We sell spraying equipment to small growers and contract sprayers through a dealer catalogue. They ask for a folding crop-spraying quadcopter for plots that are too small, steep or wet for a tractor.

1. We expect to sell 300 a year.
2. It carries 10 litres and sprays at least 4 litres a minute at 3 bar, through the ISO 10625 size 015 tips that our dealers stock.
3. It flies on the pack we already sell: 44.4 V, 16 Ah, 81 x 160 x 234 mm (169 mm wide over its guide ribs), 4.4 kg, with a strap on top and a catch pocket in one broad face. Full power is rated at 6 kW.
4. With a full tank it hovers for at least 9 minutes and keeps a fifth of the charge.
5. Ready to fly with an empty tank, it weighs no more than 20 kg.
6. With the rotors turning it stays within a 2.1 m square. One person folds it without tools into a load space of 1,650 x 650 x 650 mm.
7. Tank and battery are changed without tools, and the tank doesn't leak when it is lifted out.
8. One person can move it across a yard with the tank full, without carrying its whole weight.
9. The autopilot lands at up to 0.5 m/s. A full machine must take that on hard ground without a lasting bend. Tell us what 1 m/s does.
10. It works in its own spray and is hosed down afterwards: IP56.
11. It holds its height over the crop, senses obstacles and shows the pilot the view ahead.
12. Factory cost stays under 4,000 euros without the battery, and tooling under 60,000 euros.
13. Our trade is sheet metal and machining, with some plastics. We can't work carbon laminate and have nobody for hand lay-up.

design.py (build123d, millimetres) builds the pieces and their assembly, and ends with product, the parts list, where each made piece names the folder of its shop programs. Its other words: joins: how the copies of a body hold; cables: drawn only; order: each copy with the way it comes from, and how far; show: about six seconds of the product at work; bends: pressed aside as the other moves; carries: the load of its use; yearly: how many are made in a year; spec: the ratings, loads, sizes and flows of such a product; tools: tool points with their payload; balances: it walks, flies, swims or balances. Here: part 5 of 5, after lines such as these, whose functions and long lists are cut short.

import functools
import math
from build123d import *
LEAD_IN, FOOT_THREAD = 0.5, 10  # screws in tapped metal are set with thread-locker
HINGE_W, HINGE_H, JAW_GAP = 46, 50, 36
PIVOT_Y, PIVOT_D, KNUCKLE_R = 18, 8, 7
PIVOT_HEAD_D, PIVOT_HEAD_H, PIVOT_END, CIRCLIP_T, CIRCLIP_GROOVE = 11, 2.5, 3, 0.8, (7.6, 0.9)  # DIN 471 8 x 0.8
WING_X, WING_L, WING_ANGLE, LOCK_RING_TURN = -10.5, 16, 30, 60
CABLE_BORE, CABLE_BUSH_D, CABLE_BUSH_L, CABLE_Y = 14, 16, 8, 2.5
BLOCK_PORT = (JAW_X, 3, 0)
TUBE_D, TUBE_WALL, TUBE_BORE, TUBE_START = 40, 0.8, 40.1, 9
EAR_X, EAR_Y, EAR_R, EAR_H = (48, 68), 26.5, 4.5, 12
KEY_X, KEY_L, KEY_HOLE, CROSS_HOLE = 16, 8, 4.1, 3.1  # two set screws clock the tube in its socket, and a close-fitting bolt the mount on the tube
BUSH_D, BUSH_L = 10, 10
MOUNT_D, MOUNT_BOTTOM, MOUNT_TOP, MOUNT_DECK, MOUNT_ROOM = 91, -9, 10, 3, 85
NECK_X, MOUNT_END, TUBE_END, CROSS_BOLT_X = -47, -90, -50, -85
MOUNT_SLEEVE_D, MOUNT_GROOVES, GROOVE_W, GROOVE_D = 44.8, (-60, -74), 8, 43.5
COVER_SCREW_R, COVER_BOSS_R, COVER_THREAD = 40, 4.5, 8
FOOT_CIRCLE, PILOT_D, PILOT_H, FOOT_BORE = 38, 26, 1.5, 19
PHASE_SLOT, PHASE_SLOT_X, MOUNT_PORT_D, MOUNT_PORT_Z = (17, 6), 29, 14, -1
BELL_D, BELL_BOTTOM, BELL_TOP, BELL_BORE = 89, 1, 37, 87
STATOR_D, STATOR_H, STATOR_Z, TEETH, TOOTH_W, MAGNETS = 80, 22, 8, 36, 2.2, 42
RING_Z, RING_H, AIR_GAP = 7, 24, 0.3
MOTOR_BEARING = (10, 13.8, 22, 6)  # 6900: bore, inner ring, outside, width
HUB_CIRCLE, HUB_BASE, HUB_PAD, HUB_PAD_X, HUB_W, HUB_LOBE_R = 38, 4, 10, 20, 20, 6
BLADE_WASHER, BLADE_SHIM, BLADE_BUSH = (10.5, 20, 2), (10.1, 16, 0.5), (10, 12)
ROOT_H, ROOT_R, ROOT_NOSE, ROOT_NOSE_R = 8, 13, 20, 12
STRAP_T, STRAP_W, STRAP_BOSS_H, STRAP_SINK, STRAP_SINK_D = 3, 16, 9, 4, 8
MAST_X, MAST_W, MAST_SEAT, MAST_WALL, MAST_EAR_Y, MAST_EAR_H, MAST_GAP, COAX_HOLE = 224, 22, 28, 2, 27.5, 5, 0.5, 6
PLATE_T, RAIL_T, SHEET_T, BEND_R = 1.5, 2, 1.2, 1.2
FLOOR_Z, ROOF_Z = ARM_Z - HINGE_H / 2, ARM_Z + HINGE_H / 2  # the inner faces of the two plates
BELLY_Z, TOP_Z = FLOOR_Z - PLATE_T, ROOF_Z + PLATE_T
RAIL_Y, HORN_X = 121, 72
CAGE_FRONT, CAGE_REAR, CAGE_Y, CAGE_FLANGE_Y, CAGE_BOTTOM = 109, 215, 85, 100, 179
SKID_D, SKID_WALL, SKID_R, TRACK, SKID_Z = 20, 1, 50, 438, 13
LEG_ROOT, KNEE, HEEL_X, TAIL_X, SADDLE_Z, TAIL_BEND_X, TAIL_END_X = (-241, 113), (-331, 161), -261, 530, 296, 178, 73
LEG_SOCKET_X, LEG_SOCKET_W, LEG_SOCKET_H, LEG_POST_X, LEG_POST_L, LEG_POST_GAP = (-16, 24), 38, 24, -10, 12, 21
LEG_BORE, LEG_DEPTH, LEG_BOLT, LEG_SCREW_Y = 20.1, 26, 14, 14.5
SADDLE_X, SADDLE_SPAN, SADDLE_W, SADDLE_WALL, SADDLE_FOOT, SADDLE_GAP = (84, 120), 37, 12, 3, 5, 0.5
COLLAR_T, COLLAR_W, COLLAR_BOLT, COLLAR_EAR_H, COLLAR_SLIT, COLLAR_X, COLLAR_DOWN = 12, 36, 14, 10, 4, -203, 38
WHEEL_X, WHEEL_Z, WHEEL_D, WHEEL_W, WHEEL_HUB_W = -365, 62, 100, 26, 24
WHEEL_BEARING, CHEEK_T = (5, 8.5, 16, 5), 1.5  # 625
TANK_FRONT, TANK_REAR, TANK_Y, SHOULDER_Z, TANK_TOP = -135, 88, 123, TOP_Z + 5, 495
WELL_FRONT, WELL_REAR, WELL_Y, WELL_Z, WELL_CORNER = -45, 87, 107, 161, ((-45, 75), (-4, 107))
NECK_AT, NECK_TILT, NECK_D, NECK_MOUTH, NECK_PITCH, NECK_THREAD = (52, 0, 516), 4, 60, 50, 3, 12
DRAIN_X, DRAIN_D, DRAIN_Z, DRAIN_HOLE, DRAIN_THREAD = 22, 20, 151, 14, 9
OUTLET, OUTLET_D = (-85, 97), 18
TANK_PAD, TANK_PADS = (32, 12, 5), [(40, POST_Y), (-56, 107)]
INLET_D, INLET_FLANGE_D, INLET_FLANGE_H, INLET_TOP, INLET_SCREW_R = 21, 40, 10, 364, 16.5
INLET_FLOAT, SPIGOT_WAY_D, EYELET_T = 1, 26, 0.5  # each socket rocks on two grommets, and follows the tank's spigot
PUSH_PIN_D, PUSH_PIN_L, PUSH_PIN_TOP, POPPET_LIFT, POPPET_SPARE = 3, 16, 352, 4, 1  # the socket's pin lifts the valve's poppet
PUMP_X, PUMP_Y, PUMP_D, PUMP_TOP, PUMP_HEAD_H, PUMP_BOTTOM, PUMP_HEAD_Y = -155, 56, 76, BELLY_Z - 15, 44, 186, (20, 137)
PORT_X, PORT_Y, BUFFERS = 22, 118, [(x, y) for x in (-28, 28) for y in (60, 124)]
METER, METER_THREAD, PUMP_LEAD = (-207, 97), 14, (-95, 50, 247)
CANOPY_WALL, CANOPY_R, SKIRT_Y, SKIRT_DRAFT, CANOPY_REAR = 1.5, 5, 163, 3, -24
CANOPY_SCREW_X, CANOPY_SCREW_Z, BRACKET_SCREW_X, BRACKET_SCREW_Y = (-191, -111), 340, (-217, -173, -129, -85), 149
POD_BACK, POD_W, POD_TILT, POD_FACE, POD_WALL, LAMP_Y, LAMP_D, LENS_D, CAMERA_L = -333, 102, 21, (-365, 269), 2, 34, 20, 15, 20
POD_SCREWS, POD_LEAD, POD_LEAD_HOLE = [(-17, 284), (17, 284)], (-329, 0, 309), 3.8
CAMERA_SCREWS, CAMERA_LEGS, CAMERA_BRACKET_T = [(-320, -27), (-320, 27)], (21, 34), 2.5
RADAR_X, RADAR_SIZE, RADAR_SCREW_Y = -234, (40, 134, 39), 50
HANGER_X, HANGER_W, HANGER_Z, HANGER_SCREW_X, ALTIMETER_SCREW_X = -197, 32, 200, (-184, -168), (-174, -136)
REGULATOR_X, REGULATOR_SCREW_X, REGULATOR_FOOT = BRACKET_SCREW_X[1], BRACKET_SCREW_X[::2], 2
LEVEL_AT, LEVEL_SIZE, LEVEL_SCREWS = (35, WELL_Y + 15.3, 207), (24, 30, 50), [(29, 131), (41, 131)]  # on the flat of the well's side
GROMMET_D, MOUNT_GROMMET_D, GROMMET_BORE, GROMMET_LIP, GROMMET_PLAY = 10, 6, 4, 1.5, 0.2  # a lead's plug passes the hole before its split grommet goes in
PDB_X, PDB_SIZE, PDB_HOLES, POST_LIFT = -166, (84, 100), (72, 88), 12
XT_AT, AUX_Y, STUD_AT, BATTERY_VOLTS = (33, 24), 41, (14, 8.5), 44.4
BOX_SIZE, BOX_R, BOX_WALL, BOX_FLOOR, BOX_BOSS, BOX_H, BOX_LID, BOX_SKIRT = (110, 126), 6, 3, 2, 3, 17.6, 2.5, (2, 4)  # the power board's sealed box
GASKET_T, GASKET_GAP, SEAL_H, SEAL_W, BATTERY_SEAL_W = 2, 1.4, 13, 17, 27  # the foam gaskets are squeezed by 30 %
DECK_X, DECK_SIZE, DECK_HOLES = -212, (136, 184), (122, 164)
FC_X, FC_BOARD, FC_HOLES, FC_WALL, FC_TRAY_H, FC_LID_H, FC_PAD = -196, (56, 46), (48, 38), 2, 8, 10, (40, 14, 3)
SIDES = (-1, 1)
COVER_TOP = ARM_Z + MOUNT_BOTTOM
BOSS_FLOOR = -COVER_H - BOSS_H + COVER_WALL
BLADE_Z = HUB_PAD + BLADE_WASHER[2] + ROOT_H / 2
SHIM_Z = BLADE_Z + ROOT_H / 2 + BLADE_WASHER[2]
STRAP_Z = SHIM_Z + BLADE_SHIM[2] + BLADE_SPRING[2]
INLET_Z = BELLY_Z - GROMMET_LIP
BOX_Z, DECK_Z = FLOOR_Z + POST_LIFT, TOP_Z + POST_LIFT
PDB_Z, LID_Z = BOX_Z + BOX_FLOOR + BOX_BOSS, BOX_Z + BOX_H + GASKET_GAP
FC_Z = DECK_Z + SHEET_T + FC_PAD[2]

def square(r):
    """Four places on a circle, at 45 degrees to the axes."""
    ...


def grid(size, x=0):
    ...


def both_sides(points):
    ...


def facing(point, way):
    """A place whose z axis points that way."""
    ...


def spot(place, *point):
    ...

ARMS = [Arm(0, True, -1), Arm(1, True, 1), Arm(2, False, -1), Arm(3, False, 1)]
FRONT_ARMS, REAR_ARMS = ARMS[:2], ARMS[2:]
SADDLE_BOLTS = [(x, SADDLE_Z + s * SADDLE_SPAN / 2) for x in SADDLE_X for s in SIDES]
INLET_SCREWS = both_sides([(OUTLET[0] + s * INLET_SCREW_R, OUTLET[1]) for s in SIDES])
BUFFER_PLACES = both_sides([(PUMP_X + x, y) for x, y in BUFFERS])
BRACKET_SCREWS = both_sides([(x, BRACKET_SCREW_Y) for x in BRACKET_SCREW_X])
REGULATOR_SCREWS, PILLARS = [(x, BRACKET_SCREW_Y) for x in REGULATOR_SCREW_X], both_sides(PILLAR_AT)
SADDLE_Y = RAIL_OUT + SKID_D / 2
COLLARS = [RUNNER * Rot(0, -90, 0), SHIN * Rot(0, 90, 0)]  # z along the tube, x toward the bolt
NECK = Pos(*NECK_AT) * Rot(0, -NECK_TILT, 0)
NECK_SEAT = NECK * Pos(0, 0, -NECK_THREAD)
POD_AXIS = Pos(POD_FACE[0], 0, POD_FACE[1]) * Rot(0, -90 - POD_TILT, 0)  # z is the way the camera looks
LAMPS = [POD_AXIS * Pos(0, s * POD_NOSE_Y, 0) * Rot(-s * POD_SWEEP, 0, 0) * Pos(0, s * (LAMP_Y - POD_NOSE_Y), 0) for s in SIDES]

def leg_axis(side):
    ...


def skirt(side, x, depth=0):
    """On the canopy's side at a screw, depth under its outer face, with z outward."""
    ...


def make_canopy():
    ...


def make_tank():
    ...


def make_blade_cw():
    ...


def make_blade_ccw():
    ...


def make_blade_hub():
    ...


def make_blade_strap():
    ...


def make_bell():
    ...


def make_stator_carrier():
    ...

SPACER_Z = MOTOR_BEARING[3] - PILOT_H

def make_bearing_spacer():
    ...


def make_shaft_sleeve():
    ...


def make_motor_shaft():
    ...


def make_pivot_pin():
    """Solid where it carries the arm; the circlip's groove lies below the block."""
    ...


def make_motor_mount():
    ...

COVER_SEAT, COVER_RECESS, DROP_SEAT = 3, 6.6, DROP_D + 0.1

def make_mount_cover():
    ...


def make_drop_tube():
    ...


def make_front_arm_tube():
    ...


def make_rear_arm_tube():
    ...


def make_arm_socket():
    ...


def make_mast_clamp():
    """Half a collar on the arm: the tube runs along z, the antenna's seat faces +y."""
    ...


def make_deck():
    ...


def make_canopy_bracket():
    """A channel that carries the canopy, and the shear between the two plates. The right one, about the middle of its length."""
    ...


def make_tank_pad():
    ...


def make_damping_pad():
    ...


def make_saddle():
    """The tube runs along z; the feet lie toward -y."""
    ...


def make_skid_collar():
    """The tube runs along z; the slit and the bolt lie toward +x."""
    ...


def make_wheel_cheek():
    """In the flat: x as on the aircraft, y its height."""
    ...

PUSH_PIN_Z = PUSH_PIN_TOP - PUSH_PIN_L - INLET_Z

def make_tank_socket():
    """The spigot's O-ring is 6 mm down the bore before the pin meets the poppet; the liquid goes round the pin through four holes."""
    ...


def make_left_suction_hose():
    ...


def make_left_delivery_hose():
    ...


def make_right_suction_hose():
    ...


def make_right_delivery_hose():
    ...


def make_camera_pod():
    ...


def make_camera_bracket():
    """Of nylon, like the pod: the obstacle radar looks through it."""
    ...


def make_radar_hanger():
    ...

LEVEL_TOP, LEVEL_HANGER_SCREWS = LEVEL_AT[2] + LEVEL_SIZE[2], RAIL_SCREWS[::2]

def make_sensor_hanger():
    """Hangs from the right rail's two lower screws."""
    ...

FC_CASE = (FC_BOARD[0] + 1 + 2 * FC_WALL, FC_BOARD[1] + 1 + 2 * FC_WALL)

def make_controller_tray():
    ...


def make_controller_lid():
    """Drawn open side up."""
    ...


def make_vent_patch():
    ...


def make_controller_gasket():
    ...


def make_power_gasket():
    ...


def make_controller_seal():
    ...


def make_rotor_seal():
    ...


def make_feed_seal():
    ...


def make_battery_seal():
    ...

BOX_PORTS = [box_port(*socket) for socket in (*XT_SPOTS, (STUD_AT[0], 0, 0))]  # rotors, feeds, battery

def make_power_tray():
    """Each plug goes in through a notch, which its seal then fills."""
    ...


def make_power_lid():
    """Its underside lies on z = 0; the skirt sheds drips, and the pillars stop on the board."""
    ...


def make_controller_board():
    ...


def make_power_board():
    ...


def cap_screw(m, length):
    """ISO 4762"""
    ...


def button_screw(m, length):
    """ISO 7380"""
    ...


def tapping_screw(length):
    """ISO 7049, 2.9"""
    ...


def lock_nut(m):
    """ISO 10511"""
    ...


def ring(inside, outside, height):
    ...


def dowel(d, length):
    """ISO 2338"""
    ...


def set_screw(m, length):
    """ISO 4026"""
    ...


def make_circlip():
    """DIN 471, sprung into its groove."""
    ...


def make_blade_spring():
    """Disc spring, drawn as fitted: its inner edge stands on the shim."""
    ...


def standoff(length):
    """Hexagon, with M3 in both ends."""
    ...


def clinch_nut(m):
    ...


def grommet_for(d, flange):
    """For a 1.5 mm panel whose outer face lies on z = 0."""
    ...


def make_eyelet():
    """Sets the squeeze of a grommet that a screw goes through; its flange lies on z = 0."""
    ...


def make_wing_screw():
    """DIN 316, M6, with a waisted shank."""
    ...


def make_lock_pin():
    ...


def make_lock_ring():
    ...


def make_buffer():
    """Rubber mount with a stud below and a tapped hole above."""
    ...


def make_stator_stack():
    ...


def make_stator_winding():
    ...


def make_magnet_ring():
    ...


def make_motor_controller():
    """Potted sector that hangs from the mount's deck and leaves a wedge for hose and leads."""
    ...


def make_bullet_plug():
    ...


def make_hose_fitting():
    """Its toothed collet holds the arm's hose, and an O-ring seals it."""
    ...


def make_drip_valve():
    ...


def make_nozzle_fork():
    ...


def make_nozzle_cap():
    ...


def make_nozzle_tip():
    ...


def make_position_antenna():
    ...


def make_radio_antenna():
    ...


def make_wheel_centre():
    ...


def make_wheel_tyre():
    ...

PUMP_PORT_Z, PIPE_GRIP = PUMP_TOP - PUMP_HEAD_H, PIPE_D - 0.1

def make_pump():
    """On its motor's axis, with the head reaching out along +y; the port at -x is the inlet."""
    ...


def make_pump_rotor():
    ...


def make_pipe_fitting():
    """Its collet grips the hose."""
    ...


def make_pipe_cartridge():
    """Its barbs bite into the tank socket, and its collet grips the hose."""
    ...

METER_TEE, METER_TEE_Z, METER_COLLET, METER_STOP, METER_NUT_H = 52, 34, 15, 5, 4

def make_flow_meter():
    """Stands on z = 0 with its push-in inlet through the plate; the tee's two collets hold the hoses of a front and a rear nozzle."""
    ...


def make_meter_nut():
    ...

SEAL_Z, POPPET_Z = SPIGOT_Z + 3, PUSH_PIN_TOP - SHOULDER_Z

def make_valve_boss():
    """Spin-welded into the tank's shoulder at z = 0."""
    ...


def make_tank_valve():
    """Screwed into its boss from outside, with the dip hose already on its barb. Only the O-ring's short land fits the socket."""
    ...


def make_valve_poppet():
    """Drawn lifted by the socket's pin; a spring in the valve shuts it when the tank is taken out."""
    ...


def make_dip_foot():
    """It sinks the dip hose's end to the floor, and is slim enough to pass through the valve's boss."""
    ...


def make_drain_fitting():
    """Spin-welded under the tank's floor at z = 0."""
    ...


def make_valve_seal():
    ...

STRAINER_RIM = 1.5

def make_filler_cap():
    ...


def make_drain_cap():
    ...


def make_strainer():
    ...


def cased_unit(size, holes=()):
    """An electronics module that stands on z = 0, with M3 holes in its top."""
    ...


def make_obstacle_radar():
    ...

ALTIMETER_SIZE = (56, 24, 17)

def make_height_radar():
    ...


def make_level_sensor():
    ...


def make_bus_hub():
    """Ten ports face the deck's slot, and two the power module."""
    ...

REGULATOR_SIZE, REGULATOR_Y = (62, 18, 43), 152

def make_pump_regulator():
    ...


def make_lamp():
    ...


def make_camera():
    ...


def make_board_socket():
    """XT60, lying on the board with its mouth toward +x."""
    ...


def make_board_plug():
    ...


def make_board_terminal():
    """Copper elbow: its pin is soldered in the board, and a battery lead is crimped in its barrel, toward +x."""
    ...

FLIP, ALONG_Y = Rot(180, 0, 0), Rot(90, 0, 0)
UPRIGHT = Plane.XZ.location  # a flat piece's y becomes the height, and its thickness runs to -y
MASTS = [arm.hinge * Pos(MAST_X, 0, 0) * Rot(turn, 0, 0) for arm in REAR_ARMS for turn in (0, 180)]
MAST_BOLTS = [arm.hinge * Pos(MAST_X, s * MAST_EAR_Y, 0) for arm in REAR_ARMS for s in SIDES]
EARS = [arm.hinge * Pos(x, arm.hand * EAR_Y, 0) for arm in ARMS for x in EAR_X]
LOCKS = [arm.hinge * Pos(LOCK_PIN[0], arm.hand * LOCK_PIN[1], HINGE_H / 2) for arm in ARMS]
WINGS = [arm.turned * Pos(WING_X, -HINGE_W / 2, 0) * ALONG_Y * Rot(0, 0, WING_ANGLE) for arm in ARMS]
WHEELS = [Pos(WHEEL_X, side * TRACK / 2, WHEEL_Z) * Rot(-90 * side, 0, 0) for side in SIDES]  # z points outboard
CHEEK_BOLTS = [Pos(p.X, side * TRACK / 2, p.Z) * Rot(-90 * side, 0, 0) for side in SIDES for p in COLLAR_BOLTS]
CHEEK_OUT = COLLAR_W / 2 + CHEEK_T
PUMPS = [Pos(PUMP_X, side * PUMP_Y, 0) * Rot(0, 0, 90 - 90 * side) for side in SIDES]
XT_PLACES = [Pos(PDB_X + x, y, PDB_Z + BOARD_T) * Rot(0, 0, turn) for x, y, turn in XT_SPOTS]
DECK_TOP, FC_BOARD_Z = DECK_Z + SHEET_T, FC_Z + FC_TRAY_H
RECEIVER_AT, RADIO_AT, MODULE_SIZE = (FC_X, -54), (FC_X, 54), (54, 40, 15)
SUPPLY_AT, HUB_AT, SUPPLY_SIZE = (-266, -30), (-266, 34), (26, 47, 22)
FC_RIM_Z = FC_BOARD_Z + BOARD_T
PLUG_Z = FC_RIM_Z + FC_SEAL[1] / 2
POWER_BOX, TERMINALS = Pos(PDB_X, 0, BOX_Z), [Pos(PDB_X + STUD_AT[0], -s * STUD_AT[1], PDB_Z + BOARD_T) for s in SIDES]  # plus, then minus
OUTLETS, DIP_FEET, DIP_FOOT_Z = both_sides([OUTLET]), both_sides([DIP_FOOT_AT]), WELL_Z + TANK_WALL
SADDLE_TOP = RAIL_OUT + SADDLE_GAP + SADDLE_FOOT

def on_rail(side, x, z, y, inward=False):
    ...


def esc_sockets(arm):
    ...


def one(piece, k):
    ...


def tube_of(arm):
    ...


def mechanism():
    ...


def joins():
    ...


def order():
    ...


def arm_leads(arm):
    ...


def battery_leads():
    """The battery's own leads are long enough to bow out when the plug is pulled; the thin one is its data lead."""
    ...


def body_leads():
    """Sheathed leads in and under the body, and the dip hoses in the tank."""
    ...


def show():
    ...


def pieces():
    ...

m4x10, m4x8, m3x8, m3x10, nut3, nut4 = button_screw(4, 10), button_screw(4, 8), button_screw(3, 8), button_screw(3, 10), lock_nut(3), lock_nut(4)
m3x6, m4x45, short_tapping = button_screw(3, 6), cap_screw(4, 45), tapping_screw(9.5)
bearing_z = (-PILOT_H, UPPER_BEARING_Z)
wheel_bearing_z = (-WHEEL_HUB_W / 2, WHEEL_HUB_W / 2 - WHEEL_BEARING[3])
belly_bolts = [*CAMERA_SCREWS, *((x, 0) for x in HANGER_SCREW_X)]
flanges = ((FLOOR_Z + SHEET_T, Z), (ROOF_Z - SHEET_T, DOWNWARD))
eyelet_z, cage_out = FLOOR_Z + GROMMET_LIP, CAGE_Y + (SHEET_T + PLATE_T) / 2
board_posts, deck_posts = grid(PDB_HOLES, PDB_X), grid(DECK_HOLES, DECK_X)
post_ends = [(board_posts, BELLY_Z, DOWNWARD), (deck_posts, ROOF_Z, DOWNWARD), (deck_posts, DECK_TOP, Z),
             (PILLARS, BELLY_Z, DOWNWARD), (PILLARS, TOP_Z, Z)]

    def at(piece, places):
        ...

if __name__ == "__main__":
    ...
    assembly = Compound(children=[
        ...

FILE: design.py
        *at(m4x45, [leg_axis(side) * Pos(0, -side * LEG_SOCKET_W / 2, LEG_BOLT) * Rot(90 * side, 0, 0) for side in SIDES]),  # Leg bolt
        *at(nut4, [leg_axis(side) * Pos(0, side * LEG_SOCKET_W / 2, LEG_BOLT) * Rot(-90 * side, 0, 0) for side in SIDES]),  # Leg nut
        *at(make_saddle(), [Plane((x, side * SADDLE_Y, SADDLE_Z), (0, 0, -side), (1, 0, 0)).location for side in SIDES for x in SADDLE_X]),  # Saddle
        *at(button_screw(4, 16), [on_rail(side, *p, SADDLE_TOP) for side in SIDES for p in SADDLE_BOLTS]),  # Saddle bolt
        *at(nut4, [on_rail(side, x, z, RAIL_Y - SHEET_T * (x > CAGE_FRONT), True) for side in SIDES for x, z in SADDLE_BOLTS]),  # Saddle nut
        *at(make_skid_collar(), [Pos(0, side * TRACK / 2, 0) * place for side in SIDES for place in COLLARS]),  # Skid collar
        *at(make_wheel_cheek(), [Pos(0, side * (TRACK + s * (COLLAR_W + CHEEK_T)) / 2 + CHEEK_T / 2, 0) * UPRIGHT for side in SIDES for s in SIDES]),  # Wheel cheek
        *at(m4x45, [place * Pos(0, 0, CHEEK_OUT) for place in CHEEK_BOLTS]),  # Cheek bolt
        *at(nut4, [place * FLIP * Pos(0, 0, CHEEK_OUT) for place in CHEEK_BOLTS]),  # Cheek nut
        *at(make_wheel_centre(), WHEELS),  # Wheel centre
        *at(make_wheel_tyre(), WHEELS),  # Wheel tyre
        *at(ring(*WHEEL_BEARING[:2], WHEEL_BEARING[3]), [place * Pos(0, 0, z) for place in WHEELS for z in wheel_bearing_z]),  # Wheel bearing inner
        *at(ring(WHEEL_BEARING[1] + 0.2, *WHEEL_BEARING[2:]), [place * Pos(0, 0, z) for place in WHEELS for z in wheel_bearing_z]),  # Wheel bearing outer
        *at(ring(5.2, 8, 14), [place * Pos(0, 0, -7) for place in WHEELS]),  # Axle sleeve
        *at(ring(5.2, 8, 6), [place * Pos(0, 0, z) for place in WHEELS for z in (-COLLAR_W / 2, WHEEL_HUB_W / 2)]),  # Axle spacer
        *at(ring(5.3, 10, 1), [place * Rot(turn, 0, 0) * Pos(0, 0, CHEEK_OUT) for place in WHEELS for turn in (0, 180)]),  # Axle washer
        *at(cap_screw(5, 50), [place * Pos(0, 0, CHEEK_OUT + 1) for place in WHEELS]),  # Axle bolt
        *at(lock_nut(5), [place * FLIP * Pos(0, 0, CHEEK_OUT + 1) for place in WHEELS]),  # Axle nut

        *at(make_arm_socket(), [arm.turned for arm in ARMS]),  # Arm socket
        *at(ring(PIVOT_D + 0.02, BUSH_D, BUSH_L), [arm.pivot * Pos(0, 0, s * 12 - BUSH_L / 2) for arm in ARMS for s in SIDES]),  # Pivot bush
        *at(ring(CABLE_BORE, CABLE_BUSH_D - 0.1, CABLE_BUSH_L), [arm.turned * facing(p, (-1, 0, 0)) for p in ((TUBE_START - LEAD_IN, CABLE_Y, 0), BLOCK_PORT) for arm in ARMS]),  # Cable bush
        *at(make_pivot_pin(), [arm.pivot * Pos(0, 0, HINGE_H / 2) for arm in ARMS]),  # Pivot pin
        *at(make_circlip(), [arm.turned * Pos(0, PIVOT_Y, -arm.hand * (HINGE_H + CIRCLIP_T) / 2 - CIRCLIP_T / 2) for arm in ARMS]),  # Pivot circlip
        *at(make_lock_pin(), [place * Rot(0, 0, LOCK_RING_TURN - arm.bearing) for arm, place in zip(ARMS, LOCKS)]),  # Lock pin
        *at(make_lock_ring(), [place * Rot(0, 0, LOCK_RING_TURN - arm.bearing) for arm, place in zip(ARMS, LOCKS)]),  # Lock ring
        *at(make_wing_screw(), WINGS),  # Wing screw
        *at(cap_screw(4, 20), [place * Pos(0, 0, EAR_H / 2) for place in EARS]),  # Clamp bolt
        *at(nut4, [place * FLIP * Pos(0, 0, EAR_H / 2) for place in EARS]),  # Clamp nut
        *at(set_screw(4, KEY_L), [arm.hinge * Rot(turn, 0, 0) * Pos(KEY_X, 0, HINGE_H / 2) for arm in ARMS for turn in (0, 180)]),  # Key screw
        *at(make_front_arm_tube(), [arm.hinge * Pos(TUBE_START, 0, 0) for arm in FRONT_ARMS]),  # Front arm tube
        *at(make_rear_arm_tube(), [arm.hinge * Pos(TUBE_START, 0, 0) for arm in REAR_ARMS]),  # Rear arm tube
        *at(ring(4, COAX_HOLE - 0.1, 4), [place * Pos(0, 0, TUBE_D / 2 - 3) for place in MASTS]),  # Coax bush
        *at(make_mast_clamp(), [place * Plane((0, 0, 0), (0, 1, 0), (1, 0, 0)).location for place in MASTS]),  # Mast clamp
        *at(cap_screw(3, 16), [place * Pos(0, 0, MAST_EAR_H) for place in MAST_BOLTS]),  # Mast bolt
        *at(nut3, [place * FLIP * Pos(0, 0, MAST_EAR_H) for place in MAST_BOLTS]),  # Mast nut
        *at(make_position_antenna(), [place * Pos(0, 0, MAST_SEAT) for place in MASTS[::2]]),  # Position antenna
        *at(make_radio_antenna(), [place * Pos(0, 0, MAST_SEAT) for place in MASTS[1::2]]),  # Radio antenna

        *at(make_motor_mount(), [arm.mount for arm in ARMS]),  # Motor mount
        *at(ring(13.1, MOUNT_PORT_D - 0.1, 7), [arm.mount * facing((TUBE_END, 0, MOUNT_PORT_Z), (1, 0, 0)) for arm in ARMS]),  # Port bush
        *at(cap_screw(3, 50), [arm.mount * Pos(CROSS_BOLT_X, 0, 0) * Rot(-90, 0, 0) * Pos(0, 0, MOUNT_SLEEVE_D / 2) for arm in ARMS]),  # Cross bolt
        *at(nut3, [arm.mount * Pos(CROSS_BOLT_X, 0, 0) * ALONG_Y * Pos(0, 0, MOUNT_SLEEVE_D / 2) for arm in ARMS]),  # Cross nut
        *at(make_stator_carrier(), [arm.motor for arm in ARMS]),  # Stator carrier
        *at(m4x10, [arm.motor * Pos(*p, -MOUNT_DECK) * FLIP for arm in ARMS for p in square(FOOT_CIRCLE / 2)]),  # Carrier screw
        *at(ring(*MOTOR_BEARING[:2], MOTOR_BEARING[3]), [arm.motor * Pos(0, 0, z) for arm in ARMS for z in bearing_z]),  # Motor bearing inner
        *at(ring(MOTOR_BEARING[1] + 0.2, *MOTOR_BEARING[2:]), [arm.motor * Pos(0, 0, z) for arm in ARMS for z in bearing_z]),  # Motor bearing outer
        *at(make_bearing_spacer(), [arm.motor * Pos(0, 0, SPACER_Z) for arm in ARMS]),  # Bearing spacer
        *at(make_shaft_sleeve(), [arm.motor * Pos(0, 0, SPACER_Z) for arm in ARMS]),  # Shaft sleeve
        *at(make_stator_stack(), [arm.motor * Pos(0, 0, STATOR_Z) for arm in ARMS]),  # Stator stack
        *at(make_stator_winding(), [arm.motor * Pos(0, 0, STATOR_Z) for arm in ARMS]),  # Stator winding
        *at(make_motor_controller(), [arm.motor * Pos(0, 0, -MOUNT_DECK) for arm in ARMS]),  # Motor controller
        *at(make_bullet_plug(), [place for arm in ARMS for place in esc_sockets(arm)]),  # Bullet plug
        *at(make_bell(), [arm.hub * Pos(0, 0, -BELL_TOP) for arm in ARMS]),  # Bell
        *at(make_magnet_ring(), [arm.hub * Pos(0, 0, RING_Z - BELL_TOP) for arm in ARMS]),  # Magnet ring
        *at(make_motor_shaft(), [arm.hub for arm in ARMS]),  # Motor shaft
        *at(ring(4.3, 12, 1), [arm.motor * FLIP * Pos(0, 0, PILOT_H) for arm in ARMS]),  # Shaft washer
        *at(m4x8, [arm.motor * FLIP * Pos(0, 0, PILOT_H + 1) for arm in ARMS]),  # Shaft screw
        *at(make_blade_hub(), [arm.hub for arm in ARMS]),  # Blade hub
        *at(cap_screw(4, 10), [arm.hub * Pos(*p, HUB_BASE) for arm in ARMS for p in square(HUB_CIRCLE / 2)]),  # Hub screw
        *at(ring(*BLADE_WASHER), [post * Pos(0, 0, z) for arm in ARMS for z in (HUB_PAD, BLADE_Z + ROOT_H / 2) for post in arm.posts]),  # Blade washer
        *at(ring(*BLADE_SHIM), [post * Pos(0, 0, SHIM_Z) for arm in ARMS for post in arm.posts]),  # Blade shim
        *at(make_blade_spring(), [post * Pos(0, 0, SHIM_Z + BLADE_SHIM[2]) for arm in ARMS for post in arm.posts]),  # Blade spring
        *at(ring(*BLADE_BUSH, ROOT_H - 0.2), [place * Pos(0, 0, 0.1 - ROOT_H / 2) for arm in ARMS for place in arm.blades]),  # Blade bush
        *at(make_blade_cw(), [place for arm in ARMS if arm.clockwise for place in arm.blades]),  # Blade CW
        *at(make_blade_ccw(), [place for arm in ARMS if not arm.clockwise for place in arm.blades]),  # Blade CCW
        *at(make_blade_strap(), [arm.hub * Pos(0, 0, STRAP_Z) for arm in ARMS]),  # Blade strap
        *at(cap_screw(4, 12), [post * Pos(0, 0, STRAP_Z + STRAP_BOSS_H - STRAP_SINK) for arm in ARMS for post in arm.posts]),  # Strap screw

        *at(make_mount_cover(), [arm.mount * Pos(0, 0, MOUNT_BOTTOM) for arm in ARMS]),  # Mount cover
        *at(cap_screw(3, 10), [arm.mount * Pos(*p, MOUNT_BOTTOM - COVER_SEAT) * FLIP for arm in ARMS for p in square(COVER_SCREW_R)]),  # Cover screw
        *at(make_drop_tube(), [arm.nozzle * Pos(0, 0, COVER_TOP + BOSS_FLOOR) for arm in ARMS]),  # Drop tube
        *at(make_hose_fitting(), [arm.nozzle * Pos(0, 0, COVER_TOP + BOSS_FLOOR) for arm in ARMS]),  # Hose fitting
        *at(make_drip_valve(), [arm.nozzle for arm in ARMS]),  # Drip valve
        *at(make_nozzle_fork(), [arm.nozzle for arm in ARMS]),  # Nozzle fork
        *at(make_nozzle_cap(), [place for arm in ARMS for place in arm.branches]),  # Nozzle cap
        *at(make_nozzle_tip(), [place for arm in ARMS for place in arm.branches]),  # Nozzle tip
        Pos(0, 0, 0) * make_tank(),  # Tank-1
        NECK_SEAT * ring(NECK_MOUTH, NECK_D, NECK_THREAD),  # Filler neck-1
        Pos(DRAIN_X, 0, WELL_Z) * make_drain_fitting(),  # Drain fitting-1
        NECK * make_strainer(),  # Strainer-1
        NECK * Pos(0, 0, STRAINER_RIM) * make_filler_cap(),  # Filler cap-1
        Pos(DRAIN_X, 0, DRAIN_Z) * FLIP * make_drain_cap(),  # Drain cap-1
        *at(make_valve_boss(), [Pos(*p, SHOULDER_Z) for p in OUTLETS]),  # Valve boss
        *at(make_tank_valve(), [Pos(*p, SHOULDER_Z) for p in OUTLETS]),  # Tank valve
        *at(make_valve_poppet(), [Pos(*p, SHOULDER_Z) for p in OUTLETS]),  # Valve poppet
        *at(make_dip_foot(), [Pos(*p, DIP_FOOT_Z) for p in DIP_FEET]),  # Dip foot
        *at(make_valve_seal(), [Pos(*p, SEAL_Z) for p in OUTLETS]),  # Valve seal
        *at(make_tank_pad(), [Pos(*p, TOP_Z) for p in both_sides(TANK_PADS)]),  # Tank pad
        *at(make_tank_socket(), [Pos(*p, INLET_Z) for p in OUTLETS]),  # Tank socket
        *at(dowel(PUSH_PIN_D, PUSH_PIN_L), [Pos(*p, INLET_Z + PUSH_PIN_Z) for p in OUTLETS]),  # Push pin
        *at(make_pipe_cartridge(), [Pos(*p, INLET_Z - INLET_FLANGE_H) for p in OUTLETS]),  # Pipe cartridge
        *at(grommet_for(MOUNT_GROMMET_D, 9), [Pos(*p, FLOOR_Z) for p in INLET_SCREWS]),  # Mount grommet
        *at(make_eyelet(), [Pos(*p, eyelet_z) for p in INLET_SCREWS]),  # Mount eyelet
        *at(tapping_screw(13), [Pos(*p, eyelet_z + EYELET_T) for p in INLET_SCREWS]),  # Inlet screw
        *at(make_pump(), PUMPS),  # Pump
        *at(make_pump_rotor(), PUMPS),  # Pump rotor
        *at(make_buffer(), [Pos(*p, PUMP_TOP) for p in BUFFER_PLACES]),  # Pump buffer
        *at(m4x8, [Pos(*p, FLOOR_Z) for p in BUFFER_PLACES]),  # Buffer screw
        *at(make_pipe_fitting(), [pump * Pos(s * PORT_X, PORT_Y - PUMP_Y, PUMP_PORT_Z) * FLIP for pump in PUMPS for s in SIDES]),  # Pipe fitting
        Pos(0, 0, 0) * make_left_suction_hose(),  # Left suction hose-1
        Pos(0, 0, 0) * make_left_delivery_hose(),  # Left delivery hose-1
        Pos(0, 0, 0) * make_right_suction_hose(),  # Right suction hose-1
        Pos(0, 0, 0) * make_right_delivery_hose(),  # Right delivery hose-1
        *at(make_flow_meter(), [Pos(*p, FLOOR_Z) for p in both_sides([METER])]),  # Flow meter
        *at(make_meter_nut(), [Pos(*p, BELLY_Z - METER_NUT_H) for p in both_sides([METER])]),  # Meter nut
        Pos(0, 0, 0) * make_sensor_hanger(),  # Sensor hanger-1
        Pos(*LEVEL_AT) * make_level_sensor(),  # Level sensor-1
        *at(m3x8, [Pos(*p, LEVEL_TOP + SHEET_T) for p in LEVEL_SCREWS]),  # Sensor screw

        Pos(0, 0, 0) * make_canopy(),  # Canopy-1
        *at(make_canopy_bracket(), [Pos(sum(CANOPY_SCREW_X) / 2, 0, 0) * Rot(0, 0, 90 - 90 * side) for side in SIDES]),  # Canopy bracket
        *at(clinch_nut(3), [facing((x, side * BRACKET_SCREW_Y, z), way) for side in SIDES for z, way in flanges for x in BRACKET_SCREW_X]),  # Flange nut
        *at(m3x6, [*(Pos(*p, TOP_Z) for p in BRACKET_SCREWS), *(Pos(*p, BELLY_Z) * FLIP for p in BRACKET_SCREWS if p not in REGULATOR_SCREWS)]),  # Flange screw
        *at(clinch_nut(4), [skirt(side, x, CANOPY_WALL + SHEET_T) * FLIP for side in SIDES for x in CANOPY_SCREW_X]),  # Clinch nut
        *at(m4x8, [skirt(side, x) for side in SIDES for x in CANOPY_SCREW_X]),  # Canopy screw
        *at(m3x10, [Pos(*p, FLOOR_Z) for p in belly_bolts]),  # Bracket screw
        *at(nut3, [Pos(*p, BELLY_Z - (CAMERA_BRACKET_T if p in CAMERA_SCREWS else SHEET_T)) * FLIP for p in belly_bolts]),  # Bracket nut
        Pos(0, 0, 0) * make_camera_pod(),  # Camera pod-1
        Pos(0, 0, 0) * make_camera_bracket(),  # Camera bracket-1
        *at(short_tapping, [facing((POD_BACK + CAMERA_BRACKET_T, y, z), (1, 0, 0)) for y, z in POD_SCREWS]),  # Pod screw
        POD_AXIS * make_camera(),  # Camera-1
        *at(make_lamp(), LAMPS),  # Lamp
        Pos(RADAR_X, 0, BELLY_Z - RADAR_SIZE[2]) * make_obstacle_radar(),  # Obstacle radar-1
        Pos(0, 0, 0) * make_radar_hanger(),  # Radar hanger-1
        Pos(PUMP_X, 0, HANGER_Z - ALTIMETER_SIZE[2]) * make_height_radar(),  # Height radar-1
        *at(m3x8, [*(Pos(*p, FLOOR_Z) for p in both_sides([(RADAR_X, RADAR_SCREW_Y)])), *(Pos(x, 0, HANGER_Z + SHEET_T) for x in ALTIMETER_SCREW_X)]),  # Radar screw

        Pos(REGULATOR_X, REGULATOR_Y, BELLY_Z - REGULATOR_SIZE[2]) * make_pump_regulator(),  # Pump regulator-1
        *at(m3x8, [Pos(*p, BELLY_Z - REGULATOR_FOOT) * FLIP for p in REGULATOR_SCREWS]),  # Regulator screw
        Pos(PDB_X, 0, PDB_Z) * make_power_board(),  # Power board-1
        *at(standoff(POST_LIFT), [Pos(*p, z) for places, z in ((board_posts, FLOOR_Z), (deck_posts, TOP_Z)) for p in places]),  # Standoff
        *at(m3x6, [facing((*p, z), way) for places, z, way in post_ends for p in places]),  # Post screw
        *at(make_board_socket(), XT_PLACES),  # Board socket
        *at(make_board_plug(), XT_PLACES),  # Board plug
        *at(make_board_terminal(), TERMINALS),  # Board terminal
        POWER_BOX * make_power_tray(),  # Power tray-1
        *at(make_rotor_seal(), [POWER_BOX * port for port in BOX_PORTS[:4]]),  # Rotor seal
        *at(make_feed_seal(), [POWER_BOX * port for port in BOX_PORTS[4:6]]),  # Feed seal
        POWER_BOX * BOX_PORTS[6] * make_battery_seal(),  # Battery seal-1
        Pos(PDB_X, 0, LID_Z - GASKET_T) * make_power_gasket(),  # Power gasket-1
        Pos(PDB_X, 0, LID_Z) * make_power_lid(),  # Power lid-1
        *at(button_screw(3, 25), [Pos(*p, LID_Z + BOX_LID) for p in board_posts]),  # Lid screw
        Pos(DECK_X, 0, DECK_Z) * make_deck(),  # Deck-1
        *at(make_damping_pad(), [Pos(FC_X, s * 15, DECK_TOP) for s in SIDES]),  # Damping pad
        Pos(FC_X, 0, FC_Z) * make_controller_tray(),  # Controller tray-1
        Pos(FC_X, 0, FC_BOARD_Z) * make_controller_board(),  # Controller board-1
        Pos(FC_X, 0, FC_RIM_Z + FC_LID_H) * FLIP * make_controller_lid(),  # Controller lid-1
        Pos(FC_X, 0, FC_RIM_Z + FC_LID_H) * make_vent_patch(),  # Vent patch-1
        *at(make_controller_seal(), [Pos(FC_X, 0, PLUG_Z) * Rot(0, 0, turn) * Plane.YZ.offset(FC_CASE[0] / 2 - FC_WALL).location for turn in (0, 180)]),  # Controller seal
        Pos(FC_X, 0, FC_RIM_Z - GASKET_T) * make_controller_gasket(),  # Controller gasket-1
        *at(tapping_screw(19), [Pos(*p, FC_RIM_Z + FC_LID_H) for p in grid(FC_HOLES, FC_X)]),  # Case screw
        Pos(*RECEIVER_AT, DECK_TOP) * cased_unit(MODULE_SIZE),  # Position receiver-1
        Pos(*RADIO_AT, DECK_TOP) * cased_unit(MODULE_SIZE),  # Radio-1
        Pos(*SUPPLY_AT, DECK_TOP) * cased_unit(SUPPLY_SIZE),  # Power module-1
        Pos(*HUB_AT, DECK_TOP) * make_bus_hub(),  # Bus hub-1
    ])

product = {
    "name": "Ten-litre folding crop-spraying quadcopter",
    "yearly": 300,
    "pieces": pieces(),
    **mechanism(),
    "joins": joins(),
    "bends": [[one("Arm rest", k), tube_of(arm)] for k, arm in enumerate(REAR_ARMS)],
    # 44.4 V, 75 A in hover with a full tank, 135 A at 6 kW, 195 A for moments: battery, anti-spark plug (pulling it is the isolator), two 8 AWG leads, power board in its sealed box.
    #   Each rotor: an XT60 and a 12 AWG pair (48 A peak) with bullet plugs to its 80 A speed controller, three phase leads, and a throttle lead from the flight controller.
    #   The rotors have no encoder or brake; they are disarmed by radio, and there is no stop button.
    # 24 V, 6 A: pump regulator, fed through a 7 A fuse on the power board and set over CAN; a lead to each pump.
    # 12 V, 3 A and 5 V, 3 A: power module, fed through a 3 A fuse on the power board; 12 V to the hub, 5 V to the flight controller, on a latched plug that fits no other port, and on to the receiver.
    #   CAN and 12 V from the hub, on 10 of its 12 ports: flight controller, power module, both radars, pump regulator, both flow meters, level sensor, radio and service socket.
    #   The flight controller's leads to hub and radio carry only signals and ground.
    #   The bus runs on from the service socket through the battery connector's signal pins: the battery reports its voltage, current, charge and heat to the flight controller.
    #   The camera's lead carries Ethernet and 12 V straight from the radio, and the camera switches the lamps. Coaxial leads with MMCX plugs run to the four antennas.
    # Liquid: dip foot and hose, tank valve, socket, suction hose, pump with its 5 bar bypass, delivery hose, flow meter, arm hose, drop tube, anti-drip valve, two tips.
    "cables": [*(cable for arm in ARMS for cable in arm_leads(arm)), *battery_leads(), *body_leads()],
    "order": order(),
    "show": show(),
    "tools": [{"on": "Tank-1", "at": [0, 0, SHOULDER_Z], "payload_kg": 10}],
    "carries": [{"on": ["Tank-1"], "newtons": 100}],
    "balances": True,  # it flies
    "spec": {"size": [1650, 1650, 547], "grams": 16700, "volts": BATTERY_VOLTS, "watts": 6000, "ip": 56,  # 12.3 kg net and a battery of 4.4 kg
             "flows": [{"of": "water", "bar": 3, "in": [*OUTLET, SHOULDER_Z + 14], "out": [METER[0] + METER_TEE + METER_STOP - 1, METER[1], FLOOR_Z + METER_TEE_Z], "bore": 3,
                        "open": {"tank": 0}, "shut": {"tank": POPPET_LIFT, "right valve": -POPPET_LIFT}},
                       {"of": "water", "bar": 3, "in": spot(ARMS[0].nozzle, 0, 0, COVER_TOP + BOSS_FLOOR), "out": spot(ARMS[0].branches[0], 0, 0, 47), "bore": 2.5}]},
}
